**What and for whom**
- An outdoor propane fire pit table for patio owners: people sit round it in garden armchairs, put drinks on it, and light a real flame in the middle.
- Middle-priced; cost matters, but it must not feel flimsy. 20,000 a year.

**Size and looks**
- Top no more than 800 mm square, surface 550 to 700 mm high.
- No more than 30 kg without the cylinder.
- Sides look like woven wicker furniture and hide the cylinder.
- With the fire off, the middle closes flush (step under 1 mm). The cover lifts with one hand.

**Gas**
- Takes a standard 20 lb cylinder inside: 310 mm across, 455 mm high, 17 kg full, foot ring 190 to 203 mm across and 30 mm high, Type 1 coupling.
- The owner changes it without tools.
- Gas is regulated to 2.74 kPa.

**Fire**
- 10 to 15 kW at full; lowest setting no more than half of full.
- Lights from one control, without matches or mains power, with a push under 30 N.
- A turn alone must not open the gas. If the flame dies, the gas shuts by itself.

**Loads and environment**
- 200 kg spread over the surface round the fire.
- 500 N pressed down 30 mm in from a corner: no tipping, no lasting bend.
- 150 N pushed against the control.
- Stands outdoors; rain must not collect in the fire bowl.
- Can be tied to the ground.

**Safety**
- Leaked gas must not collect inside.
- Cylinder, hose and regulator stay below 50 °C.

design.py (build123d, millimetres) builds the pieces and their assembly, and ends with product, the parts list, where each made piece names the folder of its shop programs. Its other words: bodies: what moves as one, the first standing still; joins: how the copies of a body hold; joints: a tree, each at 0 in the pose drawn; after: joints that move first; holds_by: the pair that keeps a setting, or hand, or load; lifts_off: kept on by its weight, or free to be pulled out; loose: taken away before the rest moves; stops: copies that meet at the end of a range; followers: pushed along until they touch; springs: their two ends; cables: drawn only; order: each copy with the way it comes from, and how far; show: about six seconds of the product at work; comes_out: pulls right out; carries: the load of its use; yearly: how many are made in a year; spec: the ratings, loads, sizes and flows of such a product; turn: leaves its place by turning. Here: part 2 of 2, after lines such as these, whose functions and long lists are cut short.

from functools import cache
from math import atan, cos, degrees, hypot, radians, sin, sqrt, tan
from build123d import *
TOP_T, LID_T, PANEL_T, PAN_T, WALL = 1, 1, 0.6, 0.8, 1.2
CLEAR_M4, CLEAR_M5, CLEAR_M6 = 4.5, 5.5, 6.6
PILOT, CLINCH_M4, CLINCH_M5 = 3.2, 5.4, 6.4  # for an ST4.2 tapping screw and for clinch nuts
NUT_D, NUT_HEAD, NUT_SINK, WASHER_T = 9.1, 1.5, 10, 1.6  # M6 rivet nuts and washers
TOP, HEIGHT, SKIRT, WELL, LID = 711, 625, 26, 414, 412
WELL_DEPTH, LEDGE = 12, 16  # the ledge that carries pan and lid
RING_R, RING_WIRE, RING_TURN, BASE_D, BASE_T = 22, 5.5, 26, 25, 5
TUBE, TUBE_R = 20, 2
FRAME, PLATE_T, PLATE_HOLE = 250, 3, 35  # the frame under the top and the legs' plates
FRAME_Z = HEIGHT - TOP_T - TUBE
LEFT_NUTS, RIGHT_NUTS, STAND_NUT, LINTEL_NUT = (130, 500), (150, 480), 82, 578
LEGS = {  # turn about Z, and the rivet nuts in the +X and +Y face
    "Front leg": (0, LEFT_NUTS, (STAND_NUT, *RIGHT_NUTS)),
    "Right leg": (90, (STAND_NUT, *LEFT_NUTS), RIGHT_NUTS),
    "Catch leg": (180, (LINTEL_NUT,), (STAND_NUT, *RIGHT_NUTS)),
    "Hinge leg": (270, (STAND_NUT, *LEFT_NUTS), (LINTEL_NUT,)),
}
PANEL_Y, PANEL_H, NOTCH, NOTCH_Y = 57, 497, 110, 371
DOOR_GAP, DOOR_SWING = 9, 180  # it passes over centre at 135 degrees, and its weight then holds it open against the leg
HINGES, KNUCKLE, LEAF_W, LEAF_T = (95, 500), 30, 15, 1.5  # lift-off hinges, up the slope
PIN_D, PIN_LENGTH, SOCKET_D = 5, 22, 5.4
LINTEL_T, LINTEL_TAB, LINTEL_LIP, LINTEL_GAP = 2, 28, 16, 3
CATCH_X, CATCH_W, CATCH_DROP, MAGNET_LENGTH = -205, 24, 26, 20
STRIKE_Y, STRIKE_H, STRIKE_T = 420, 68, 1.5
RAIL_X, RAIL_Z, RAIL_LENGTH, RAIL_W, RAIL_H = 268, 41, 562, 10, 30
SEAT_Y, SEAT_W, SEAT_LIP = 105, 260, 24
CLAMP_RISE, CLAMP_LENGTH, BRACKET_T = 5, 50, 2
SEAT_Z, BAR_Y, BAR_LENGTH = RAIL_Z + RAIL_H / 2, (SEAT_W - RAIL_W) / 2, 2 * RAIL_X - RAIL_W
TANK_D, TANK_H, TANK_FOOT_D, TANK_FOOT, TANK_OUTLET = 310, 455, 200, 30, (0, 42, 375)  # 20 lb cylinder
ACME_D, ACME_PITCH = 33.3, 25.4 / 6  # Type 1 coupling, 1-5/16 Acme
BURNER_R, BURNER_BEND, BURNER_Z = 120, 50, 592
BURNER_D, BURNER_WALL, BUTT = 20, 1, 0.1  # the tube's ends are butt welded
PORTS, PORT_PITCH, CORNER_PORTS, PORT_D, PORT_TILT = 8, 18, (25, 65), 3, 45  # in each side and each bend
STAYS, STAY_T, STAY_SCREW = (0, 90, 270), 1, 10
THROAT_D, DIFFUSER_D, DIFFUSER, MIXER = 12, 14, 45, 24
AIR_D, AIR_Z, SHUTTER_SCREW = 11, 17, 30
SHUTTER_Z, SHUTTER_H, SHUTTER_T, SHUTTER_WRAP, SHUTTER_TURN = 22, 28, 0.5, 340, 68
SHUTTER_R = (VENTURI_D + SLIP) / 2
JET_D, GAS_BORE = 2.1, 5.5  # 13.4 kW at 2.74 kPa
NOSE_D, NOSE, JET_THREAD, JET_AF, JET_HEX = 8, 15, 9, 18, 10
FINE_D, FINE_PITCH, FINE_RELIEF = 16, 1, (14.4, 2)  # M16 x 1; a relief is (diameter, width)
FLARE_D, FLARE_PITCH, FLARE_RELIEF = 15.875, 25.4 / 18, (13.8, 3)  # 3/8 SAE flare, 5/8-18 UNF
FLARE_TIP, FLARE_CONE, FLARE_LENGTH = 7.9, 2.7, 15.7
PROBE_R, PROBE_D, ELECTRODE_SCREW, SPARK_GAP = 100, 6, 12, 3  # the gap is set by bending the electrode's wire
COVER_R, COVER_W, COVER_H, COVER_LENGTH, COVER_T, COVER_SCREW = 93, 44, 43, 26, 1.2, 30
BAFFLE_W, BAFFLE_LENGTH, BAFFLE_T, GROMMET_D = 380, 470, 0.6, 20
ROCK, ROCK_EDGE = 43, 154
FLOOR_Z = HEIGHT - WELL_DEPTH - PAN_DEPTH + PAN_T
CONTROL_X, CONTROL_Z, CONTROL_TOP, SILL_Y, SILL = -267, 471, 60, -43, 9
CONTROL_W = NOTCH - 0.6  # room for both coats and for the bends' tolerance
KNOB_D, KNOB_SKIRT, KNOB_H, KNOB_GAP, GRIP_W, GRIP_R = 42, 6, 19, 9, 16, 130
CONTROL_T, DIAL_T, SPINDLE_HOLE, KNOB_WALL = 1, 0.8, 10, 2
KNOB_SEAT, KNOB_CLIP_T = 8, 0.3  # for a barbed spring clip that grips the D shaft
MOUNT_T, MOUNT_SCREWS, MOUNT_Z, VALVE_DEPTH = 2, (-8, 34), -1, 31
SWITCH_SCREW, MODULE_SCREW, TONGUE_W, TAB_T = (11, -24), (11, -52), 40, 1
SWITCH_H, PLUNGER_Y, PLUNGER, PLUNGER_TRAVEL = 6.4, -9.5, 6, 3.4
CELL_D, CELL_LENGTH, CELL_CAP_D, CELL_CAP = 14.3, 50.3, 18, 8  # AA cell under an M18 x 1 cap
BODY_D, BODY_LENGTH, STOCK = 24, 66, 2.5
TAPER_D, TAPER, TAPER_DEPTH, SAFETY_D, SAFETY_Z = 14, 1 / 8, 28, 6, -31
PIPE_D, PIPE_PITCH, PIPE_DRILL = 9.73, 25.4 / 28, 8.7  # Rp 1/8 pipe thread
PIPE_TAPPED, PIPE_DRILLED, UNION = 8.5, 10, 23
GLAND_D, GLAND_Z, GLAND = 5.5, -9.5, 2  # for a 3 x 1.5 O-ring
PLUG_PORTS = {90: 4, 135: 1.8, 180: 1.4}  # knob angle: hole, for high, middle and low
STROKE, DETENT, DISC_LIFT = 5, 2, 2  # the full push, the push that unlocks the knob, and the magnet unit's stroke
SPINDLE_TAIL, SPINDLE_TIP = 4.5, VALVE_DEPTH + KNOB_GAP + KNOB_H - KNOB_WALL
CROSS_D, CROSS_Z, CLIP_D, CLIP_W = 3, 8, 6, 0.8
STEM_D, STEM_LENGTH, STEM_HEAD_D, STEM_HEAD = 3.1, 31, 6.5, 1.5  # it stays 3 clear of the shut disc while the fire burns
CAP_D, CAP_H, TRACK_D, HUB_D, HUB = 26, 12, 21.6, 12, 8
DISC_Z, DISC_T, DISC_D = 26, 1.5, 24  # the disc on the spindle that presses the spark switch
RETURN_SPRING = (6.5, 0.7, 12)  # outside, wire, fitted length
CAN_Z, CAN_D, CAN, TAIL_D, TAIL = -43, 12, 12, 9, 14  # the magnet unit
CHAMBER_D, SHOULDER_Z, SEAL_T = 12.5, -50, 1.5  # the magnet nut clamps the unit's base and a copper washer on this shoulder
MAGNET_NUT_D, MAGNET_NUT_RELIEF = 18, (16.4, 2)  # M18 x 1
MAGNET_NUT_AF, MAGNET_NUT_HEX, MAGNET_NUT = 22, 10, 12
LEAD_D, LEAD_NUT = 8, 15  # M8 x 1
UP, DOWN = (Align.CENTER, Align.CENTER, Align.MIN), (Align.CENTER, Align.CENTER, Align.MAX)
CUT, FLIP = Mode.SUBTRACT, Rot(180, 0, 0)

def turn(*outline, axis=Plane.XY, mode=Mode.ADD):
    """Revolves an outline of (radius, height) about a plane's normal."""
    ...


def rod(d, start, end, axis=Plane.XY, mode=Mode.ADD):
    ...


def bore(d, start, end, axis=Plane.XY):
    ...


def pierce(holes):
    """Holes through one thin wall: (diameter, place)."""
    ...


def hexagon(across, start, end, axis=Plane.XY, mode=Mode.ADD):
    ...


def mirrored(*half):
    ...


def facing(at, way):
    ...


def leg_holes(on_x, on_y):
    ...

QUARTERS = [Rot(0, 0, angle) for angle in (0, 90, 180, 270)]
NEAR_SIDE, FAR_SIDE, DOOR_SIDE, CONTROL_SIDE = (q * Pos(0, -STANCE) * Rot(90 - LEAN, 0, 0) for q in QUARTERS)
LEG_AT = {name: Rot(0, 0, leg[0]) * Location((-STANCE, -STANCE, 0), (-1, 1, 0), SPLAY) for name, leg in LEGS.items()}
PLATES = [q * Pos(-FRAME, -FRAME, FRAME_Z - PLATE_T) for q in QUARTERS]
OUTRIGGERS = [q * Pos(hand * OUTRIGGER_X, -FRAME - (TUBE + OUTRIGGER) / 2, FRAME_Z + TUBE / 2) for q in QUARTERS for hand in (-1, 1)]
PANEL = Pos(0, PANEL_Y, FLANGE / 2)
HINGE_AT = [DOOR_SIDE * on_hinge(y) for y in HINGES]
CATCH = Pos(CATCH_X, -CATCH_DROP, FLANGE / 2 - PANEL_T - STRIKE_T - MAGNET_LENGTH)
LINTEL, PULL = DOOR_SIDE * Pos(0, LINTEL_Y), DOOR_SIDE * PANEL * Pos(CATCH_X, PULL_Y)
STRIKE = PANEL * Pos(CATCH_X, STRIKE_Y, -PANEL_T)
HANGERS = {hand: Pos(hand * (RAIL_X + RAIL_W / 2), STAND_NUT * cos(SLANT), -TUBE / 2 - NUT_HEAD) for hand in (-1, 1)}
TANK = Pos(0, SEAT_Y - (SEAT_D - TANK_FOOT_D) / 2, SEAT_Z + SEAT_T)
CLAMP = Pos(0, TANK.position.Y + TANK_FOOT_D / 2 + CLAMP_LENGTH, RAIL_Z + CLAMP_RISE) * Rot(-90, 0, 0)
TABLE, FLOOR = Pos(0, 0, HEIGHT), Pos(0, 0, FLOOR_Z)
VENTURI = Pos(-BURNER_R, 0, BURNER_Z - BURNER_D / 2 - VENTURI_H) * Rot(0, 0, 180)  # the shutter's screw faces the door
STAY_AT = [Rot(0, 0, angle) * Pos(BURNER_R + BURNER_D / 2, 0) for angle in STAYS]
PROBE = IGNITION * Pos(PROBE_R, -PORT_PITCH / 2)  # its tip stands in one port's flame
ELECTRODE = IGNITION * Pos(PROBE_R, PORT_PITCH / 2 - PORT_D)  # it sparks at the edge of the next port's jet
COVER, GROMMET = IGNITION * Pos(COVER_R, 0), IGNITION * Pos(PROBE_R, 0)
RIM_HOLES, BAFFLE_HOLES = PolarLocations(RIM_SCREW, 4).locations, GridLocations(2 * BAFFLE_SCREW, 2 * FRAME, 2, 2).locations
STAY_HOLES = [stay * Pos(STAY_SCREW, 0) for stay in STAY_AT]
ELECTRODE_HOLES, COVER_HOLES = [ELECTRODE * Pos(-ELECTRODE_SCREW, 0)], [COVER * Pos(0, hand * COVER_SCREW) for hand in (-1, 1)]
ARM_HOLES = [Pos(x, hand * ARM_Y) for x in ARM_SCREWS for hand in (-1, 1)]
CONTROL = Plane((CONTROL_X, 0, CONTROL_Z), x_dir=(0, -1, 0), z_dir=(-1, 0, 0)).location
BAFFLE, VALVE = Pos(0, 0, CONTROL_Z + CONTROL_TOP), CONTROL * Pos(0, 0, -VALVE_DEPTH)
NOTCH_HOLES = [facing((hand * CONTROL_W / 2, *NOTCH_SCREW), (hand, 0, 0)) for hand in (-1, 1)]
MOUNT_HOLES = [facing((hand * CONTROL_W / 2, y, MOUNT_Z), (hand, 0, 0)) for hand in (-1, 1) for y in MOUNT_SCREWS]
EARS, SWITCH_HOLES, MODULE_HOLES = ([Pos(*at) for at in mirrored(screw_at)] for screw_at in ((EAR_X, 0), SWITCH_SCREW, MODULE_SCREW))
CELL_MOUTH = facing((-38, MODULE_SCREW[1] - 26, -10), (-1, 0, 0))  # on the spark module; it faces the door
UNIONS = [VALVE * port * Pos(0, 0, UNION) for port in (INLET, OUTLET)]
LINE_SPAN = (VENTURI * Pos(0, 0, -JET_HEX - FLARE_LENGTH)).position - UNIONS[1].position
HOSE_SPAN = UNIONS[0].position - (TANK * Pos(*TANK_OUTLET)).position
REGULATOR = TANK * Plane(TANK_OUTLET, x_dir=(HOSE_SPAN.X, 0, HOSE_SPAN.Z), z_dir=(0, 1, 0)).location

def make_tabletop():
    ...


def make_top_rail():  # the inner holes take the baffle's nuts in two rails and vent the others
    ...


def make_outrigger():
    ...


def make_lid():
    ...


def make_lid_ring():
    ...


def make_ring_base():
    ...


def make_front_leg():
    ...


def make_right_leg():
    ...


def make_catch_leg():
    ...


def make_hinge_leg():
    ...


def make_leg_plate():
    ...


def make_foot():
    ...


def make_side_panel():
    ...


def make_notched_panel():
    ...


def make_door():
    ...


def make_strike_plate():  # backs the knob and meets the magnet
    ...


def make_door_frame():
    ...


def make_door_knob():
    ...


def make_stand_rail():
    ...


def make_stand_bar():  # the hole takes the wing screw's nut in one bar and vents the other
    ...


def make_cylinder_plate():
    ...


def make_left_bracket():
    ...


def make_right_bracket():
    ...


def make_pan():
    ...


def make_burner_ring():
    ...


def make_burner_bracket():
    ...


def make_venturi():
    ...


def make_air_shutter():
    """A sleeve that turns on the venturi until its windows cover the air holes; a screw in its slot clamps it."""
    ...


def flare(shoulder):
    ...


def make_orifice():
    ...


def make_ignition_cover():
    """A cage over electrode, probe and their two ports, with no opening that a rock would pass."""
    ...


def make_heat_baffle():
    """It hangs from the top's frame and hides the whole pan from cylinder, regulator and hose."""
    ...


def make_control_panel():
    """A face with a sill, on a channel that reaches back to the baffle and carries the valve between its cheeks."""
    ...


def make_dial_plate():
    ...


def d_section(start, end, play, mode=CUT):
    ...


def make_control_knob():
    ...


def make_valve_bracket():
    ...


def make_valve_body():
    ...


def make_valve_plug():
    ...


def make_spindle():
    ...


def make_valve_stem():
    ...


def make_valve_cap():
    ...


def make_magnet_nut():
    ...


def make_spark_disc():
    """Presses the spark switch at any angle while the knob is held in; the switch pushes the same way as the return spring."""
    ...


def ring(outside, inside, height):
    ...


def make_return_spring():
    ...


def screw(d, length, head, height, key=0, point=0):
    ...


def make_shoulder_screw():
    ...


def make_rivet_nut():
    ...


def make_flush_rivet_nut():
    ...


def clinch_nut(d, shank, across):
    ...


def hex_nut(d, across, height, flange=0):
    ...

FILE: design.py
def make_knob_clip():
    with BuildPart() as clip:
        d_section(-KNOB_SEAT, 0, 2 * KNOB_CLIP_T, Mode.ADD)
        d_section(-KNOB_SEAT, 0, 0)
    return clip.part


def make_grommet():
    with BuildPart() as grommet:
        rod(GROMMET_D, 0, BAFFLE_T)
        rod(24, -3, 0)
        rod(24, BAFFLE_T, BAFFLE_T + 3)
        Hole(15 / 2)  # passes the nut on the thermocouple's lead
    return grommet.part

def hinge_leaf():
    Cylinder(SOCKET_D / 2 + LEAF_T, KNUCKLE, align=UP)
    with Locations((-DOOR_GAP / 2, 0)):
        Box(LEAF_T, LEAF_W, KNUCKLE, align=Align.MIN)


def make_pin_leaf():
    with BuildPart() as leaf:
        hinge_leaf()
        rod(PIN_D, -PIN_LENGTH, 0)
        chamfer(leaf.edges().sort_by(Axis.Z)[0], 1)
    return leaf.part


def make_socket_leaf():
    with BuildPart() as leaf:
        hinge_leaf()
        Hole(SOCKET_D / 2)
    return leaf.part


def make_wing_screw():
    with BuildPart() as body:
        rod(6, -CLAMP_LENGTH, 0)
        Cone(6, 5, 8, align=UP)
        with BuildSketch(Plane.XZ) as wings:
            Polygon(*mirrored((4, 1), (16, 8), (13, 17), (3, 7)), align=None)
            fillet(wings.vertices().filter_by(lambda corner: abs(corner.X) > 10), 3)
        extrude(amount=1.2, both=True)
    return body.part


def make_door_magnet():
    with BuildPart() as magnet:
        rod(16, 0, MAGNET_LENGTH)
        bore(4, 0, 5)
    return magnet.part


def make_cross_pin():
    with BuildPart() as pin:
        rod(CROSS_D, 0, 16)
        chamfer(pin.edges().filter_by(GeomType.CIRCLE), 0.25)
    return pin.part


def make_o_ring():
    with BuildPart() as seal:
        Torus(2.25, 0.75)
    return seal.part


def make_clip():
    with BuildPart() as clip:
        add(ring(12, CLIP_D, 0.7))
        Box(12, 5.2, 2, align=(Align.MIN, Align.CENTER, Align.CENTER), mode=CUT)
    return clip.part


def make_magnet_unit():
    with BuildPart() as unit:
        rod(CAN_D, 0, -CAN)
        rod(16.8, SHOULDER_Z - SEAL_T - CAN_Z, -CAN)
        rod(TAIL_D, -CAN, -CAN - TAIL)
        bore(2.1, 0, -4 - DISC_LIFT)
    return unit.part


def make_safety_disc():
    with BuildPart() as disc:
        rod(10, 0, -3)
        rod(2, 0, CAN_Z - SAFETY_Z - 4)
        bore(9, 0, -0.4)  # leaves a narrow sealing lip
        rod(4, 0, -0.4)
    return disc.part


def make_spark_switch():
    with BuildPart() as case:
        with Locations((0, PLUNGER_Y + 2.5)):
            Box(10, 22, SWITCH_H, align=(Align.CENTER, Align.MAX, Align.MIN))
        with Locations((0, SWITCH_SCREW[1])):
            Box(32, 10, TAB_T, align=UP)
        pierce((CLEAR_M4, at) for at in SWITCH_HOLES)
        bore(3.1, SWITCH_H, 0.5, Plane(Pos(0, PLUNGER_Y)))
    return case.part


def make_switch_plunger():
    with BuildPart() as plunger:
        rod(3, -PLUNGER, 0)
    return plunger.part


def make_spark_module():
    with BuildPart() as case:
        with Locations((0, MODULE_SCREW[1])):
            Box(32, 20, TAB_T, align=DOWN)
            with Locations((0, -10)):
                Box(60, 28, 20, align=(Align.CENTER, Align.MAX, Align.MAX))
        pierce((CLEAR_M4, at) for at in MODULE_HOLES)
        rod(CELL_CAP_D, -CELL_CAP, 0, Plane(CELL_MOUTH))
        bore(CELL_D + 0.5, 2 - CELL_LENGTH, 0, Plane(CELL_MOUTH))
    return case.part


def make_cell():
    with BuildPart() as cell:
        rod(CELL_D, 0, CELL_LENGTH - 1.2)
        rod(5.1, 0, CELL_LENGTH)
    return cell.part


def make_cell_cap():
    with BuildPart() as cap:
        rod(CELL_CAP_D + 4, -CELL_CAP, 4)
        bore(CELL_CAP_D, -CELL_CAP, 2)
    return cap.part


def make_electrode():
    reach = (BURNER_D / 2 + SPARK_GAP) * sin(radians(PORT_TILT))
    height = BURNER_Z - FLOOR_Z + reach + 1
    with BuildPart() as electrode:
        rod(PROBE_D, -18, 20)
        with BuildSketch():
            SlotCenterPoint((-ELECTRODE_SCREW / 2, 0), (0, 0), 10)
        extrude(amount=PAN_T)
        pierce([(CLEAR_M4, Pos(-ELECTRODE_SCREW, 0))])
        with BuildLine(Plane.XZ):
            FilletPolyline((0, -22), (0, height), (BURNER_R - PROBE_R - reach, height), radius=3)
        with BuildSketch(Plane.XY.offset(-22)):
            Circle(1)
        sweep()
    return electrode.part


def make_thermocouple():
    """It comes up through the pan, tip first, until its collar meets the floor."""
    with BuildPart() as probe:
        turn((0, -14), (PROBE_D / 2, -14), (PROBE_D / 2, 10), (2.5, 10), (2.5, 22), (1.5, 25), (1.5, 37), (0, 38))
        hexagon(10, -PAN_T - 3, -PAN_T)
    return probe.part


def make_lead_nut():
    with BuildPart() as nut:
        rod(LEAD_D, 0, 5 - LEAD_NUT)
        hexagon(10, -LEAD_NUT, 5 - LEAD_NUT)
    return nut.part


def make_union():
    with BuildPart() as union:
        flare(Plane.XY.offset(-FLARE_LENGTH))
        hexagon(16, -FLARE_LENGTH - 6, -FLARE_LENGTH)
        rod(PIPE_D, -UNION - 7, -FLARE_LENGTH)
        Hole(GAS_BORE / 2)
    return union.part


def flare_nut(at):
    """A swivel nut with the flared end in it, on the tip of a male flare."""
    tip = Plane(at)
    hexagon(19, -11, 8, tip)
    turn((0, 8), (FLARE_TIP / 2, 8), (FLARE_TIP / 2, 0), (FLARE_TIP / 2 + FLARE_CONE, -FLARE_CONE), (FLARE_TIP / 2 + FLARE_CONE, -2),
         (FLARE_D / 2, -2), (FLARE_D / 2, -11), (0, -11), axis=tip, mode=CUT)


def pipe(d, radius, *corners):
    with BuildLine(Plane.XZ) as path:
        FilletPolyline(*corners, radius=radius)
    with BuildSketch(Plane(path.wire() @ 0, z_dir=path.wire() % 0)) as section:
        Circle(d / 2)
        Circle(FLARE_TIP / 2, mode=CUT)
    sweep(section.sketch, path.wire())

def make_gas_line():
    x, z = LINE_SPAN.X, LINE_SPAN.Z
    with BuildPart() as line:
        pipe(10, 45, (0, -8), (0, -70), (x, -70), (x, z - 8))
        flare_nut(facing((0, 0, 0), (0, 0, -1)))
        flare_nut(facing((x, 0, z), (0, 0, -1)))
    return line.part


def make_regulator():
    with BuildPart() as regulator:
        rod(48, -16, 18)
        rod(16, 18, 40)
        with Locations(Pos(0, 0, 64) * Rot(90, 0, 0)):
            Cylinder(30, 26)
        rod(16, 0, 42, Plane(facing((0, 0, 64), (1, 0, 0))))
        bore(ACME_D, -16, 0)
        bore(GAS_BORE, 0, 64)
        bore(FLARE_TIP, -4, 42, Plane(facing((0, 0, 64), (1, 0, 0))))
    return regulator.part


def make_hose():
    x, z = hypot(HOSE_SPAN.X, HOSE_SPAN.Z), HOSE_SPAN.Y
    with BuildPart() as hose:
        pipe(13, 70, (42, 64), (x, 64), (x, z + 8))
        flare_nut(Pos(x, 0, z))
    return hose.part


def make_gas_cylinder():
    foot, neck = TANK_FOOT_D / 2, TANK_OUTLET[2]
    outlet = Plane(TANK_OUTLET, z_dir=(0, 1, 0))
    with BuildPart() as tank:
        with BuildSketch(Plane.XZ):
            with BuildLine():
                Polyline((0, 335), (0, -20), (foot - 20, -20), (foot - 3, 0), (foot + 5, 0))
                RadiusArc((foot + 5, 0), (TANK_D / 2, 75), -82)
                FilletPolyline((TANK_D / 2, 75), (TANK_D / 2, 335), (0, 335), radius=100)
            make_face()
            Polygon((foot - 3, -TANK_FOOT), (foot, -TANK_FOOT), (foot, 1), (foot - 3, 1), align=None)
        revolve()
        with BuildSketch(Plane.XZ.rotated((0, 0, 150))):  # the collar, open toward the door
            Polygon((92, 320), (95, 320), (95, TANK_H - TANK_FOOT), (92, TANK_H - TANK_FOOT), align=None)
        revolve(revolution_arc=240)
        rod(36, 330, neck + 25)
        rod(56, neck + 25, neck + 37)
        rod(ACME_D, -TANK_OUTLET[1], 0, outlet)
        bore(GAS_BORE, -20, 0, outlet)
    return tank.part


def make_lava_rock():
    with BuildPart() as rock:
        ConvexPolyhedron([(13, 2, 0), (3, 13, 0), (-12, 7, 0), (-9, -10, 0), (6, -12, 0), (20, -4, 12), (14, 15, 15), (-3, 20, 11), (-19, 8, 17),
                          (-17, -12, 10), (0, -20, 16), (14, -14, 19), (11, 3, 30), (-2, 12, 28), (-10, -5, 32), (3, -10, 29)])
    return rock.part


# Places of the fasteners and the rock
UNDER_LID, MOUNT_FACE = TABLE * FLIP * Pos(0, 0, LID_T), VALVE * Pos(0, 0, CAP_H + MOUNT_T)
NUTS_OF = {name: [LEG_AT[name] * at for at in leg_holes(*nuts)] for name, (_, *nuts) in LEGS.items()}
CLAMP_NUT = facing((0, SEAT_Y + BAR_Y - RAIL_W / 2, RAIL_Z + CLAMP_RISE), (0, -1, 0))
NUTS = [*sum(NUTS_OF.values(), []), CLAMP_NUT]
PLATE_NUTS = [q * facing((hand * (FRAME - PLATE_HOLE), -FRAME, FRAME_Z), (0, 0, -1)) for q in QUARTERS for hand in (-1, 1)]
BAFFLE_NUTS = [at * Pos(0, 0, FRAME_Z) * FLIP for at in BAFFLE_HOLES]
FLUSH_NUTS = PLATE_NUTS + BAFFLE_NUTS


def bolted(heights, t):
    """The screws that hold sheet t thick to the legs' rivet nuts at these heights."""
    return [at * Pos(0, 0, NUT_HEAD + t + WASHER_T) for name, (_, on_x, on_y) in LEGS.items() for z, at in zip(on_x + on_y, NUTS_OF[name]) if z in heights]


def through(sheet, holes, above, below):
    """A screw from above and its nut from below at each hole."""
    return [(sheet * at * Pos(0, 0, above), sheet * at * Pos(0, 0, -below) * FLIP) for at in holes]


LEG_BOLTS = [at * Pos(0, 0, PLATE_T + WASHER_T) for at in PLATE_NUTS]
BAFFLE_BOLTS = [at * Pos(0, 0, BAFFLE_T + WASHER_T) for at in BAFFLE_NUTS]
LINTEL_BOLTS, STAND_BOLTS, PANEL_BOLTS = bolted([LINTEL_NUT], LINTEL_T), bolted([STAND_NUT], BRACKET_T), bolted(LEFT_NUTS + RIGHT_NUTS, PANEL_T)
BOLTS = LEG_BOLTS + LINTEL_BOLTS + STAND_BOLTS + PANEL_BOLTS + BAFFLE_BOLTS
NUTTED = {
    "electrode": through(FLOOR, ELECTRODE_HOLES, PAN_T, PAN_T),
    "cover": through(FLOOR, COVER_HOLES, COVER_T, PAN_T),
    "arm": through(BAFFLE, ARM_HOLES, BAFFLE_T, CONTROL_T),
    "valve": through(VALVE, MOUNT_HOLES, 0, CONTROL_T + MOUNT_T),
    "switch": through(MOUNT_FACE, SWITCH_HOLES, TAB_T, MOUNT_T),
    "module": through(MOUNT_FACE, MODULE_HOLES, 0, MOUNT_T + TAB_T),
}
SHEET_SCREWS, SHEET_NUTS = zip(*sum(NUTTED.values(), []))
STAY_SCREWS, STAY_NUTS = zip(*through(FLOOR, STAY_HOLES, 0, PAN_T))
LOCK_NUTS = SHEET_NUTS + STAY_NUTS
RIM_SCREWS, LEDGE_NUTS = zip(*through(TABLE * Pos(0, 0, -WELL_DEPTH), RIM_HOLES, PAN_T, TOP_T))
CLINCH_NUTS = [CONTROL * at * FLIP * Pos(0, 0, CONTROL_T) for at in NOTCH_HOLES]
CONTROL_SCREWS = [CONTROL * at * Pos(0, 0, (NOTCH - CONTROL_W) / 2 + PANEL_T) for at in NOTCH_HOLES]
INNER_ROCKS = [at for at in GridLocations(ROCK, ROCK, 5, 5) if at.position.length < BURNER_R and (at.position - COVER.position).length > ROCK + 4]
OUTER_ROCKS = [q * Pos(*at) for q in QUARTERS for at in (*mirrored((ROCK, ROCK_EDGE), (2 * ROCK, ROCK_EDGE)), (3 * ROCK, 3 * ROCK))]
ROCKS = [FLOOR * at * Rot(0, 0, 137 * k) for k, at in enumerate(INNER_ROCKS + OUTER_ROCKS)]
STEM_Z, REAR_Z = SPINDLE_TAIL - STEM_HEAD, CAN_Z - CAN - MAGNET_NUT
MODULE = VALVE * Pos(0, 0, CAP_H)

if __name__ == "__main__":
    top_rail, leg_plate, foot, side_panel = make_top_rail(), make_leg_plate(), make_foot(), make_side_panel()
    stand_rail, stand_bar, left_bracket, right_bracket = make_stand_rail(), make_stand_bar(), make_left_bracket(), make_right_bracket()
    outrigger, pin_leaf, socket_leaf, shoulder_screw = make_outrigger(), make_pin_leaf(), make_socket_leaf(), make_shoulder_screw()
    burner_bracket, union, rock = make_burner_bracket(), make_union(), make_lava_rock()
    rivet_nut, flush_nut, lock_nut = make_rivet_nut(), make_flush_rivet_nut(), hex_nut(4, 7, 4.6, flange=10)
    sheet_screw, patch_screw, short_screw = screw(4, 10, 8, 3.1), screw(4, 6, 8, 3.1), screw(4, 5, 7.6, 2.2, key=2.5)
    bolt, washer = screw(6, 16, 10.5, 3.3, key=4), ring(12, 6.4, WASHER_T)
    assembly = Compound(children=[
        TABLE * make_tabletop(),  # Tabletop
        *[q * Pos(0, -FRAME, FRAME_Z + TUBE / 2) * top_rail for q in QUARTERS],  # Top rail
        *[at * outrigger for at in OUTRIGGERS],  # Outrigger
        TABLE * make_lid(),  # Lid
        TABLE * make_ring_base(),  # Ring base
        TABLE * Pos(0, 0, BASE_T + RING_R + RING_WIRE / 2 - 0.05) * Rot(0, 0, RING_TURN) * Rot(90, 0, 0) * make_lid_ring(),  # Lid ring
        UNDER_LID * ring(9, 4.3, 0.8),  # Lid washer
        UNDER_LID * Pos(0, 0, 0.8) * patch_screw,  # Patch screw-1
        LEG_AT["Front leg"] * make_front_leg(),  # Front leg
        LEG_AT["Right leg"] * make_right_leg(),  # Right leg
        LEG_AT["Catch leg"] * make_catch_leg(),  # Catch leg
        LEG_AT["Hinge leg"] * make_hinge_leg(),  # Hinge leg
        *[at * leg_plate for at in PLATES],  # Leg plate
        *[at * foot for at in LEG_AT.values()],  # Foot
        *[side * PANEL * side_panel for side in (NEAR_SIDE, FAR_SIDE)],  # Side panel
        CONTROL_SIDE * PANEL * make_notched_panel(),  # Notched panel
        DOOR_SIDE * PANEL * make_door(),  # Door
        DOOR_SIDE * STRIKE * make_strike_plate(),  # Strike plate
        PULL * make_door_knob(),  # Door knob
        PULL * FLIP * Pos(0, 0, PANEL_T + STRIKE_T) * screw(4.2, 16, 8, 3.5, point=3.4),  # Tapping screw
        *[at * Rot(0, 180, 0) * pin_leaf for at in HINGE_AT],  # Pin leaf
        *[at * socket_leaf for at in HINGE_AT],  # Socket leaf
        LINTEL * make_door_frame(),  # Door frame
        LINTEL * CATCH * make_door_magnet(),  # Door magnet
        LINTEL * CATCH * FLIP * Pos(0, 0, LINTEL_T) * patch_screw,  # Patch screw-2
        *[Pos(hand * RAIL_X, 0, RAIL_Z) * Rot(0, 0, 90) * stand_rail for hand in (-1, 1)],  # Stand rail
        *[Pos(0, SEAT_Y + hand * BAR_Y, RAIL_Z) * stand_bar for hand in (-1, 1)],  # Stand bar
        Pos(0, SEAT_Y, SEAT_Z) * make_cylinder_plate(),  # Cylinder plate
        *[side * HANGERS[-1] * left_bracket for side in (NEAR_SIDE, DOOR_SIDE)],  # Left bracket
        *[side * HANGERS[1] * right_bracket for side in (DOOR_SIDE, NEAR_SIDE)],  # Right bracket
        CLAMP * make_wing_screw(),  # Wing screw
        TABLE * Pos(0, 0, -WELL_DEPTH) * make_pan(),  # Pan
        Pos(0, 0, BURNER_Z) * make_burner_ring(),  # Burner ring
        *[FLOOR * at * burner_bracket for at in STAY_AT],  # Burner bracket
        VENTURI * make_venturi(),  # Venturi
        VENTURI * make_air_shutter(),  # Air shutter
        VENTURI * facing((0, -SHUTTER_R - SHUTTER_T, SHUTTER_SCREW), (0, -1, 0)) * short_screw,  # Shutter screw
        VENTURI * make_orifice(),  # Orifice
        FLOOR * PROBE * make_thermocouple(),  # Thermocouple
        FLOOR * PROBE * hex_nut(PROBE_D, 10, 3),  # Probe nut
        FLOOR * ELECTRODE * make_electrode(),  # Electrode
        FLOOR * COVER * make_ignition_cover(),  # Ignition cover
        BAFFLE * make_heat_baffle(),  # Heat baffle
        BAFFLE * GROMMET * make_grommet(),  # Grommet
        CONTROL * make_control_panel(),  # Control panel
        CONTROL * make_dial_plate(),  # Dial plate
        CONTROL * Pos(0, 0, KNOB_GAP) * make_control_knob(),  # Control knob
        VALVE * Pos(0, 0, SPINDLE_TIP) * make_knob_clip(),  # Knob clip
        *[at * clinch_nut(5, CLINCH_M5, 8.7) for at in CLINCH_NUTS],  # Clinch nut
        *[at * screw(5, 8, 9.5, 2.75, key=3) for at in CONTROL_SCREWS],  # Control screw
        VALVE * make_valve_bracket(),  # Valve bracket
        VALVE * make_valve_body(),  # Valve body
        VALVE * make_valve_plug(),  # Valve plug
        VALVE * Pos(0, 0, GLAND_Z - GLAND / 2) * make_o_ring(),  # O-ring
        VALVE * Pos(0, 0, GLAND_Z) * ring(7, 3.2, 0.5),  # Gland washer
        VALVE * Pos(0, 0, STEM_Z - RETURN_SPRING[2]) * make_return_spring(),  # Return spring
        VALVE * Pos(0, 0, STEM_Z) * make_valve_stem(),  # Valve stem
        VALVE * make_spindle(),  # Spindle
        VALVE * facing((0, -6, CROSS_Z), (0, 1, 0)) * make_cross_pin(),  # Cross pin
        VALVE * make_valve_cap(),  # Valve cap
        *[MOUNT_FACE * at * screw(4, 25, 8, 3.1) for at in EARS],  # Cap screw
        VALVE * Pos(0, 0, DISC_Z) * make_spark_disc(),  # Spark disc
        VALVE * Pos(0, 0, DISC_Z + DISC_T) * Rot(0, 0, 90) * make_clip(),  # Clip
        MOUNT_FACE * make_spark_switch(),  # Spark switch
        VALVE * Pos(0, PLUNGER_Y, DISC_Z - DETENT) * make_switch_plunger(),  # Switch plunger
        MODULE * make_spark_module(),  # Spark module
        MODULE * CELL_MOUTH * Pos(0, 0, 2 - CELL_LENGTH) * make_cell(),  # Cell
        MODULE * CELL_MOUTH * make_cell_cap(),  # Cell cap
        VALVE * Pos(0, 0, SAFETY_Z) * make_safety_disc(),  # Safety disc
        VALVE * Pos(0, 0, CAN_Z) * make_magnet_unit(),  # Magnet unit
        VALVE * Pos(0, 0, SHOULDER_Z - SEAL_T) * ring(16, CAN_D + 0.2, SEAL_T),  # Sealing washer
        VALVE * Pos(0, 0, REAR_Z) * make_magnet_nut(),  # Magnet nut
        VALVE * Pos(0, 0, CAN_Z - CAN - TAIL) * make_lead_nut(),  # Lead nut
        *[at * union for at in UNIONS],  # Union
        Pos(UNIONS[1].position) * make_gas_line(),  # Gas line
        REGULATOR * make_regulator(),  # Regulator
        REGULATOR * make_hose(),  # Hose
        TANK * make_gas_cylinder(),  # Gas cylinder
        *[at * rock for at in ROCKS],  # Lava rock
        *[at * rivet_nut for at in NUTS],  # Rivet nut
        *[at * flush_nut for at in FLUSH_NUTS],  # Flush rivet nut
        *[at * Pos(0, 0, -WASHER_T) * washer for at in BOLTS],  # Washer
        *[at * bolt for at in BOLTS],  # Frame screw
        *[at * sheet_screw for at in SHEET_SCREWS],  # Burner screw
        *[at * shoulder_screw for at in STAY_SCREWS],  # Shoulder screw
        *[at * lock_nut for at in LOCK_NUTS],  # Burner nut
        *[at * short_screw for at in RIM_SCREWS],  # Rim screw
        *[at * clinch_nut(4, CLINCH_M4, 7.9) for at in LEDGE_NUTS],  # Ledge nut
    ])


def threaded(threads):
    """Each is (male, diameter, pitch, from, to); an end that is one number lies on the Z axis."""
    spot = lambda end: end if isinstance(end, tuple) else (0, 0, end)
    return {"threads": [{"male": male, "d": d, "pitch": pitch, "from": spot(a), "to": spot(b)} for male, d, pitch, a, b in threads]}


def made(material, finish, *names, threads=()):
    return {name: {"folder": name.lower().replace(" ", "_"), "material": material, "finish": finish, **threaded(threads)} for name in names}


def bought(name, material, finish, grams, *threads):
    return {"bought": name, "material": material, "finish": finish, "grams": grams, **threaded(threads)}


def copies(name, count):
    return [f"{name}-{k + 1}" for k in range(count)]


def put(names, way, travel=40):
    return {"put": names if isinstance(names, list) else [names], "from": list(way), "travel": travel}


def driven(name, places, chosen, inside=False):
    """Fasteners go in along their axes; those inside the base are brought up through its open bottom."""
    steps = []
    for at in chosen:
        way = at.z_axis.direction * 20
        steps.append({"put": [f"{name}-{places.index(at) + 1}"], "path": [way, *([Vector(0, -100, 200) - at.position - way] if inside else [])]})
    return steps


def screwed(chosen, inside=False):
    return driven("Washer", BOLTS, chosen, inside) + driven("Frame screw", BOLTS, chosen, inside)


def nutted(name):
    screws, nuts = zip(*NUTTED[name])
    return driven("Burner screw", SHEET_SCREWS, screws) + driven("Burner nut", LOCK_NUTS, nuts)

def group(name, first, *steps):
    return {"group": name, "steps": [{"put": [first]}, *steps]}


def point(place, *at):
    return list((place * Pos(*at)).position)


ABOVE, BELOW, FRONT, REAR, DOORWARD = (0, 0, 1), (0, 0, -1), (-1, 0, 0), (1, 0, 0), (0, 1, 0)
HINGE, OUT = HINGE_AT[0].z_axis.direction, DOOR_SIDE.z_axis.direction
BLACK, WICKER, STAINLESS = "#262626 paint", "#5a4433 paint", "stainless steel"
MAGNET_UNIT = "thermoelectric magnet unit with NBR disc and 2.6 N spring, 2 mm stroke, holds at 120 mA"
SWITCH = "ignition micro switch with flange, normally open, 1 N, closes at 0.6 mm, 3.4 mm travel"
REGULATOR_SET = "propane regulator 2.74 kPa with Type 1 coupling and NBR hose, 3/8 flare swivel nut"
HOSE_X = hypot(HOSE_SPAN.X, HOSE_SPAN.Z)

product = {
    "name": "Propane fire pit table, 28 inch",
    "yearly": 20000,
    "pieces": {
        **made("steel DC01", BLACK, "Tabletop", "Lid", "Door frame", "Cylinder plate", "Left bracket", "Right bracket", "Control panel"),
        **made("mild steel S235", BLACK, "Top rail", *LEGS, "Leg plate", "Outrigger", "Stand rail", "Stand bar"),
        **made("steel DC01", WICKER, "Side panel", "Notched panel", "Door", "Strike plate"),
        **made("mild steel S235", "chrome", "Lid ring", "Ring base"),
        **made("stainless steel 304", STAINLESS, "Pan", "Burner ring", "Burner bracket", "Air shutter", "Ignition cover", "Return spring", "Spark disc"),
        **made("galvanised steel DX51D", "zinc steel", "Heat baffle", "Valve bracket"),
        **made("aluminium 5052-H32", "aluminium", "Dial plate"),
        **made("stainless steel 304", STAINLESS, "Venturi", threads=[(False, FINE_D, FINE_PITCH, 0, JET_THREAD + 2)]),
        **made("brass C360", "brass", "Orifice", threads=[(True, FINE_D, FINE_PITCH, FINE_RELIEF[1], JET_THREAD)]),
        **made("brass CW617N", "brass", "Valve body", threads=[(False, MAGNET_NUT_D, FINE_PITCH, -BODY_LENGTH, MAGNET_NUT + 0.5 - BODY_LENGTH)]),
        **made("brass C360", "brass", "Magnet nut", threads=[(True, MAGNET_NUT_D, FINE_PITCH, MAGNET_NUT_RELIEF[1], MAGNET_NUT)]),
        **made("brass C360", "brass", "Valve plug", "Spindle"),
        **made("brass C260", "brass", "Valve stem"),
        **made("zinc", "zinc", "Valve cap"),
        **made("PA6-GF30", "black plastic", "Control knob", "Door knob"),
        **made("TPU", "black plastic", "Foot"),
        "Frame screw": {"bought": "ISO7380 M6x16", "finish": "zinc steel"},
        "Washer": {"bought": "ISO7089 M6", "finish": "zinc steel"},
        "Tapping screw": {"bought": "TAPPING 4.2x16", "finish": STAINLESS},
        "Burner screw": {"bought": "ISO7045 M4x10", "finish": STAINLESS},
        "Control screw": {"bought": "ISO7380 M5x8", "finish": "zinc steel"},
        "Clinch nut": {"bought": "CLINCH M5"},
        "Rim screw": {"bought": "ISO7380 M4x5", "finish": STAINLESS},
        "Ledge nut": {"bought": "CLINCH M4"},
        "Shutter screw": {"bought": "ISO7380 M4x5", "finish": STAINLESS},
        "Patch screw": {"bought": "ISO7045 M4x6", "finish": STAINLESS},  # with a locking patch on its thread
        "Cap screw": {"bought": "ISO7045 M4x25", "finish": "zinc steel"},  # with a locking patch on its thread
        "Lid washer": {"bought": "ISO7089 M4", "finish": STAINLESS},
        "Probe nut": {"bought": "ISO4035 M6x0.75", "finish": "brass"},
        "Gland washer": {"bought": "ISO7089 M3", "finish": STAINLESS},
        "O-ring": {"bought": "ORING 3x1.5", "material": "rubber NBR"},
        "Clip": {"bought": "DIN6799 6", "finish": STAINLESS},
        "Cross pin": bought("hardened dowel pin ISO 8734 3 m6 x 16", "stainless steel 420", STAINLESS, 1),
        "Burner nut": bought("serrated flange nut M4", "stainless steel 304", STAINLESS, 1.3, (False, 4, 0.7, 0, 4.6)),
        "Knob clip": bought("barbed knob spring clip for an 8 x 6.5 D shaft", "stainless spring steel 301", STAINLESS, 0.5),
        "Shoulder screw": bought("slotted shoulder screw DIN 923 M4 x 1.2", "stainless steel 304", STAINLESS, 2, (True, 4, 0.7, 0, -6)),
        "Pin leaf": bought("weld-on lift-off flag hinge 60 x 1.5, half with 5 mm pin", "mild steel S235", BLACK, 21),  # coated with its leg
        "Socket leaf": bought("weld-on lift-off flag hinge 60 x 1.5, half with socket", "mild steel S235", WICKER, 13),  # coated with the door
        "Grommet": bought("silicone grommet 15 x 24 for a 20 mm hole", "silicone rubber", "black rubber", 1),
        "Rivet nut": bought("rivet nut M6, flat head", "steel", "zinc steel", 4, (False, 6, 1, NUT_HEAD, -12)),
        "Flush rivet nut": bought("rivet nut M6, small countersunk head", "steel", "zinc steel", 3, (False, 6, 1, 0, -12)),
        "Wing screw": bought("wing screw DIN 316 M6 x 50", "steel", "zinc steel", 16, (True, 6, 1, 0, -CLAMP_LENGTH)),
        "Door magnet": bought("deep pot magnet 16 x 20, M4, 18 N", "steel", "zinc steel", 29, (False, 4, 0.7, 0, 5)),
        "Sealing washer": bought("copper sealing washer DIN 7603 A 12 x 16 x 1.5", "copper", "copper", 1.1),
        "Magnet unit": bought(MAGNET_UNIT, "brass", "brass", 10),
        "Safety disc": bought(MAGNET_UNIT, "brass", "black rubber", 1),
        "Spark switch": bought(SWITCH, "PBT-GF30", "black plastic", 4),
        "Switch plunger": bought(SWITCH, "PBT-GF30", "red plastic", 0.1),
        "Spark module": bought("pulse spark module 1.5 V, 12 kV, 5 sparks a second, with AA holder, earthed by its steel flange", "PBT-GF30",
                               "black plastic", 40, (True, CELL_CAP_D, 1, tuple(CELL_MOUTH.position), tuple(point(CELL_MOUTH, 0, 0, -CELL_CAP)))),
        "Cell": {"bought": "CELL AA"},
        "Cell cap": bought("screw cap of the spark module, with contact spring", "PBT-GF30", "black plastic", 3, (False, CELL_CAP_D, 1, -CELL_CAP, 2)),
        "Electrode": bought("spark electrode with ceramic sleeve and flange", "ceramic", "white ceramic", 7),
        "Thermocouple": bought("gas thermocouple 30 mV, probe M6 x 0.75", "brass", "brass", 12, (True, PROBE_D, 0.75, -PAN_T, 10)),
        "Lead nut": bought("thermocouple lead nut M8 x 1", "brass", "brass", 5, (True, LEAD_D, 1, 0, 5 - LEAD_NUT)),
        "Union": bought("half union 3/8 SAE flare x R 1/8, taper thread coated with LP gas sealant", "brass", "brass", 28,
                        (True, PIPE_D, PIPE_PITCH, 1 - UNION, -UNION - 7), (True, FLARE_D, FLARE_PITCH, -12, -FLARE_CONE)),
        "Gas line": bought("corrugated stainless gas connector, 3/8 flare swivel nuts", "stainless steel 304", STAINLESS, 80,
                           (False, FLARE_D, FLARE_PITCH, 2, 11),
                           (False, FLARE_D, FLARE_PITCH, (LINE_SPAN.X, 0, LINE_SPAN.Z + 2), (LINE_SPAN.X, 0, LINE_SPAN.Z + 11))),
        "Regulator": bought(REGULATOR_SET, "zinc", "zinc", 330, (False, ACME_D, ACME_PITCH, -16, 0)),
        "Hose": bought(REGULATOR_SET, "rubber NBR", "black rubber", 90,
                       (False, FLARE_D, FLARE_PITCH, (HOSE_X, 0, HOSE_SPAN.Y - 2), (HOSE_X, 0, HOSE_SPAN.Y - 11))),
        "Gas cylinder": bought("20 lb propane cylinder, full", "steel", "white paint", 17000,
                               (True, ACME_D, ACME_PITCH, (0, 22, TANK_OUTLET[2]), TANK_OUTLET)),
        "Lava rock": bought("lava rock, 30 to 45 mm", "stone", "#3b302d paint", 45),  # a 1.8 kg bag: one layer beside the burner, under the lid
    },
    "bodies": {
        "frame": ["Tabletop-1"],
        "lid": ["Lid-1", "Ring base-1", "Lid ring-1", "Lid washer-1", "Patch screw-1"],
        "door": ["Door-1", "Strike plate-1", "Door knob-1", "Tapping screw-1", *copies("Socket leaf", 2)],
        "plug": ["Valve plug-1", "O-ring-1", "Gland washer-1"],
        "knob": ["Spindle-1", "Cross pin-1", "Spark disc-1", "Clip-1", "Control knob-1", "Knob clip-1",
                 "Valve stem-1"],  # only the spring holds the stem against the spindle
        "disc": ["Safety disc-1"],
        "plunger": ["Switch plunger-1"],
        "shutter": ["Air shutter-1"],
        "wing screw": ["Wing screw-1"],
    },
    "joins": [
        *[[rail, "Tabletop-1", "weld"] for rail in copies("Top rail", 4)],  # MIG stitches, as on the legs and the stand
        *[[f"Top rail-{k + 1}", f"Top rail-{(k + 1) % 4 + 1}", "weld"] for k in range(4)],
        *[[f"Outrigger-{k + 1}", other, "weld"] for k in range(len(OUTRIGGERS)) for other in (f"Top rail-{k // 2 + 1}", "Tabletop-1")],
        *[[f"Flush rivet nut-{k + 1}", f"Top rail-{k // 2 + 1}", "crimp"] for k in range(len(PLATE_NUTS))],
        *[[f"Flush rivet nut-{FLUSH_NUTS.index(at) + 1}", "Top rail-1" if at.position.Y < 0 else "Top rail-3", "crimp"] for at in BAFFLE_NUTS],
        *[[f"Leg plate-{k + 1}", f"{name}-1", "weld"] for k, name in enumerate(LEGS)],
        *[[f"Foot-{k + 1}", f"{name}-1", "press"] for k, name in enumerate(LEGS)],
        *[[f"Rivet nut-{NUTS.index(at) + 1}", f"{name}-1", "crimp"] for name in LEGS for at in NUTS_OF[name]],
        [f"Rivet nut-{len(NUTS)}", "Stand bar-2", "crimp"],
        *[[leaf, "Hinge leg-1", "weld"] for leaf in copies("Pin leaf", 2)],
        *[[other, f"Stand rail-{k}", "weld"] for k in (1, 2)
          for other in ("Stand bar-1", "Stand bar-2", "Cylinder plate-1", f"Left bracket-{k}", f"Right bracket-{k}")],
        *[[bar, "Cylinder plate-1", "weld"] for bar in copies("Stand bar", 2)],
        *[[plate, "Door-1", "weld"] for plate in ("Strike plate-1", *copies("Socket leaf", 2))],  # spot welds
        ["Lid ring-1", "Ring base-1", "weld"],  # TIG, as on the burner
        ["Venturi-1", "Burner ring-1", "weld"],  # gas-tight all round; the ring's own ends are welded shut too
        *[[bracket, "Burner ring-1", "weld"] for bracket in copies("Burner bracket", len(STAYS))],
        *[[nut, "Tabletop-1", "press"] for nut in copies("Ledge nut", len(LEDGE_NUTS))],
        *[[nut, "Control panel-1", "press"] for nut in copies("Clinch nut", 2)],
        ["Dial plate-1", "Control panel-1", "glue"],
        ["Cross pin-1", "Spindle-1", "press"],
        ["Knob clip-1", "Control knob-1", "press"],  # its barbs bite 0.3 into the hub
        ["Knob clip-1", "Spindle-1", "clamp"],  # its leaf presses on the flat
        ["Gas cylinder-1", "Cylinder plate-1", "rests"],  # and the wing screw clamps its foot ring
        *[[rock, "Pan-1", "rests"] for rock in copies("Lava rock", len(ROCKS))],
    ],
    "joints": [
        {"name": "lid", "type": "slide", "on": "frame", "moves": "lid", "at": [0, 0, HEIGHT], "axis": ABOVE, "range": [0, 250], "loose": True},
        {"name": "door", "type": "hinge", "on": "frame", "moves": "door", "at": HINGE_AT[0].position, "axis": HINGE, "range": [0, DOOR_SWING],
         "holds_by": ["Door magnet-1", "Strike plate-1"], "lifts_off": True},
        {"name": "flame", "type": "hinge", "on": "frame", "moves": "plug", "at": VALVE.position, "axis": FRONT, "range": [0, max(PLUG_PORTS)],
         "after": {"push": DETENT}, "holds_by": ["Valve plug-1", "Valve body-1"]},
        {"name": "push", "type": "slide", "on": "plug", "moves": "knob", "at": VALVE.position, "axis": REAR, "range": [0, STROKE]},
        {"name": "safety", "type": "slide", "on": "frame", "moves": "disc", "at": VALVE.position, "axis": REAR, "range": [0, DISC_LIFT]},
        {"name": "spark", "type": "slide", "on": "frame", "moves": "plunger", "at": point(VALVE, 0, PLUNGER_Y, DISC_Z), "axis": REAR,
         "range": [0, PLUNGER_TRAVEL]},
        {"name": "air", "type": "hinge", "on": "frame", "moves": "shutter", "at": VENTURI.position, "axis": ABOVE, "range": [0, SHUTTER_TURN],
         "holds_by": ["Shutter screw-1", "Air shutter-1"]},  # the screw is slackened first
        {"name": "clamp", "type": "screw", "on": "frame", "moves": "wing screw", "at": CLAMP.position, "axis": DOORWARD, "pitch": 1,
         "range": [0, 360 * (CLAMP_LENGTH - 1)], "comes_out": True, "after": {"door": DOOR_SWING}},
    ],
    "stops": [
        {"joint": "door", "at": 0, "between": ["Strike plate-1", "Door magnet-1"]},
        {"joint": "door", "at": DOOR_SWING, "between": ["Door-1", "Hinge leg-1"]},
        {"joint": "flame", "at": 0, "between": ["Cross pin-1", "Valve cap-1"]},
        {"joint": "flame", "at": max(PLUG_PORTS), "between": ["Cross pin-1", "Valve cap-1"]},
        {"joint": "push", "at": 0, "between": ["Cross pin-1", "Valve cap-1"]},
        {"joint": "push", "at": STROKE, "between": ["Valve stem-1", "Safety disc-1"]},  # the disc is then home on its magnet
        {"joint": "safety", "at": DISC_LIFT, "between": ["Safety disc-1", "Magnet unit-1"]},
        *[{"joint": "air", "at": end, "between": ["Air shutter-1", "Shutter screw-1"]} for end in (0, SHUTTER_TURN)],
    ],
    "followers": [
        {"joint": "safety", "between": ["Safety disc-1", "Valve stem-1"], "toward": -1},  # the magnet keeps it open while the flame burns
        {"joint": "spark", "between": ["Switch plunger-1", "Spark disc-1"], "toward": -1},
    ],
    "springs": [
        {"copy": "Return spring-1", "from": ["plug", point(VALVE, 0, 0, STEM_Z - RETURN_SPRING[2])], "to": ["knob", point(VALVE, 0, 0, STEM_Z)]},
    ],
    "cables": [
        {"d": 3, "finish": "copper", "through": [  # the thermocouple's lead: core out, sheath back
            ["frame", point(FLOOR * PROBE, 0, 0, -14), BELOW], ["frame", point(BAFFLE * GROMMET, 0, -3), BELOW],
            ["frame", [-135, -45, CONTROL_Z], DOORWARD], ["frame", point(VALVE, 0, 0, CAN_Z - CAN - TAIL - LEAD_NUT), FRONT]]},
        {"d": 2.5, "finish": "white silicone", "through": [  # the spark's lead; it returns through burner, gas line, valve and bracket
            ["frame", point(FLOOR * ELECTRODE, 0, 0, -22), BELOW], ["frame", point(BAFFLE * GROMMET, 0, 3), BELOW],
            ["frame", [-170, -90, 430], FRONT], ["frame", point(MODULE, 30, MODULE_SCREW[1] - 16, -10), DOORWARD]]},
        *[{"d": 1.5, "finish": "red silicone", "through": [  # the switch's two leads
            ["frame", point(MOUNT_FACE, x, SWITCH_SCREW[1] - 5, 3), BELOW], ["frame", point(MOUNT_FACE, x, MODULE_SCREW[1] - 10, 5), BELOW],
            ["frame", point(MODULE, x, MODULE_SCREW[1] - 22), REAR]]} for x in (-3, 3)],
    ],
    "order": [
        group("top", "Top rail-1", put("Top rail-2", REAR), put("Top rail-4", FRONT), put("Top rail-3", DOORWARD),
              put(copies("Outrigger", len(OUTRIGGERS)), ABOVE), put("Tabletop-1", ABOVE),
              put(copies("Flush rivet nut", len(FLUSH_NUTS)) + copies("Ledge nut", len(LEDGE_NUTS)), BELOW)),
        {"put": ["@top"]},
        group("spindle", "Spindle-1", put("Cross pin-1", ABOVE)),
        group("valve", "Valve body-1",
              *[put(name, FRONT, 70) for name in ("Valve plug-1", "O-ring-1", "Gland washer-1", "Return spring-1", "Valve stem-1", "@spindle",
                                                  "Valve cap-1", "Valve bracket-1", copies("Cap screw", 2), ["Spark switch-1", "Switch plunger-1"])],
              *nutted("switch"), put("Spark disc-1", FRONT), put("Clip-1", BELOW), put("Spark module-1", REAR), *nutted("module"),
              put("Sealing washer-1", REAR), put(["Magnet unit-1", "Safety disc-1"], REAR), put("Magnet nut-1", REAR)),
        group("controls", "Control panel-1", *driven("Clinch nut", CLINCH_NUTS, CLINCH_NUTS), put("Dial plate-1", FRONT),
              put("@valve", REAR, 240), *nutted("valve"), put("Heat baffle-1", ABOVE), *nutted("arm"), put("Grommet-1", ABOVE),
              *driven("Union", UNIONS, UNIONS)),
        put("@controls", BELOW),
        *screwed(BAFFLE_BOLTS),
        group("burner", "Burner ring-1", put("Venturi-1", BELOW), put(copies("Burner bracket", len(STAYS)), BELOW)),
        group("fire", "Pan-1", put("Thermocouple-1", BELOW, 50), put("Probe nut-1", ABOVE, 50), put("@burner", ABOVE, 140),
              *driven("Shoulder screw", STAY_SCREWS, STAY_SCREWS), *driven("Burner nut", LOCK_NUTS, STAY_NUTS),
              put("Electrode-1", ABOVE), *nutted("electrode"), put("Ignition cover-1", ABOVE, 60), *nutted("cover"),
              put("Air shutter-1", BELOW), put("Shutter screw-1", DOORWARD, 20), put("Orifice-1", BELOW)),
        put("@fire", ABOVE, 180),
        put(copies("Rim screw", len(RIM_SCREWS)), ABOVE),
        {"put": ["Lead nut-1"], "path": [[12, 0, 0], [0, -80, 0]]},
        put("Gas line-1", BELOW),
        *[group(name, f"{name}-1", put(f"Leg plate-{k + 1}", ABOVE), *([put(copies("Pin leaf", 2), REAR)] if name == "Hinge leg" else []),
                *driven("Rivet nut", NUTS, NUTS_OF[name]), put(f"Foot-{k + 1}", -LEG_AT[name].z_axis.direction)) for k, name in enumerate(LEGS)],
        *[put(f"@{name}", BELOW) for name in LEGS],  # the top lies face down until the panels are on
        *screwed(LEG_BOLTS),
        group("door frame", "Door frame-1", put("Door magnet-1", OUT), put("Patch screw-2", -OUT)),
        put("@door frame", OUT),
        *screwed(LINTEL_BOLTS),
        group("stand", "Stand rail-1", put(copies("Stand bar", 2), REAR), put("Stand rail-2", REAR), put("Cylinder plate-1", ABOVE),
              put(["Left bracket-1", "Right bracket-1"], FRONT), put(["Left bracket-2", "Right bracket-2"], REAR),
              *driven("Rivet nut", NUTS, [CLAMP_NUT])),
        put("@stand", BELOW, 120),
        *screwed(STAND_BOLTS),
        put("Side panel-1", NEAR_SIDE.z_axis.direction), put("Side panel-2", FAR_SIDE.z_axis.direction), put("Notched panel-1", FRONT, 60),
        *screwed(PANEL_BOLTS, inside=True),
        *[{"put": [f"Control screw-{k + 1}"], "path": [at.z_axis.direction * 20, [30, 0, 0], [0, 0, -250], [0, -150, 0]]}
          for k, at in enumerate(CONTROL_SCREWS)],
        put("Cell-1", DOORWARD, 300), put("Cell cap-1", DOORWARD, 300),
        group("knob", "Control knob-1", put("Knob clip-1", REAR)),
        put("@knob", FRONT),
        {"put": ["Gas cylinder-1"], "path": [[0, 0, TANK_FOOT + 2], [0, 400, 0]]},
        put(["Regulator-1", "Hose-1"], DOORWARD, 300),  # the hose is fitted and leak-tested with the gas line, and bent aside until now
        put("Wing screw-1", DOORWARD, 120),
        group("door", "Door-1", put("Strike plate-1", -OUT), put(copies("Socket leaf", 2), FRONT), put("Door knob-1", OUT), put("Tapping screw-1", -OUT)),
        {"put": ["@door"], "turn": {"at": HINGE_AT[0].position, "axis": HINGE, "angle": 90}, "path": [HINGE * (PIN_LENGTH + 1), [0, 150, 0]]},
        put(copies("Lava rock", len(ROCKS)), ABOVE, 60),
        group("ring", "Ring base-1", put("Lid ring-1", ABOVE)),
        group("lid", "Lid-1", put("@ring", ABOVE), put("Lid washer-1", BELOW), put("Patch screw-1", BELOW)),
        put("@lid", ABOVE),
    ],
    "show": [
        {"move": {"door": DOOR_SWING}, "seconds": 1.2}, {"move": {"door": 0}, "seconds": 1}, {"move": {"lid": 250}, "seconds": 0.8},
        {"move": {"push": STROKE}, "seconds": 0.4}, {"move": {"flame": 90}, "seconds": 0.7}, {"light": True, "seconds": 0.8},
        {"move": {"push": 0}, "seconds": 0.3}, {"move": {"flame": 180}, "seconds": 0.8},
    ],
    "carries": [{"on": ["Tabletop-1"], "newtons": 1960}],

    "spec": {
        "size": [TOP, TOP, HEIGHT + BASE_T + 2 * RING_R + RING_WIRE], "grams": 42000,  # with a full cylinder
        "work": [{"drive": "push", "by": "finger", "out": "safety", "travel": DISC_LIFT},
                 {"drive": "push", "by": "finger", "out": "spark", "travel": STROKE - DETENT, "newtons": 1}],
        "loads": [{"on": "Control knob-1", "newtons": 150, "way": REAR}, {"joint": "flame", "newton_metres": 2}, {"in": "Valve body-1", "bar": 0.035},
                  {"on": "Tabletop-1", "newtons": 500, "way": BELOW, "at": [TOP / 2 - 30, 30 - TOP / 2, HEIGHT]}],
        "hot": {"Burner ring-1": 500, "Pan-1": 300},
        "flows": [
            {"of": "propane", "bar": 0.0274, "in": point(REGULATOR, 0, 0, 5), "out": point(VENTURI, 0, 0, NOSE - 1), "bore": 2,
             "open": {"flame": 90, "push": STROKE}, "shut": {"flame": 0, "push": 0}},
            {"of": "air", "bar": 0, "in": point(VENTURI, 0, 0, MIXER), "out": [BURNER_R, PORT_PITCH / 2, BURNER_Z], "bore": 10},
        ],
    },
}
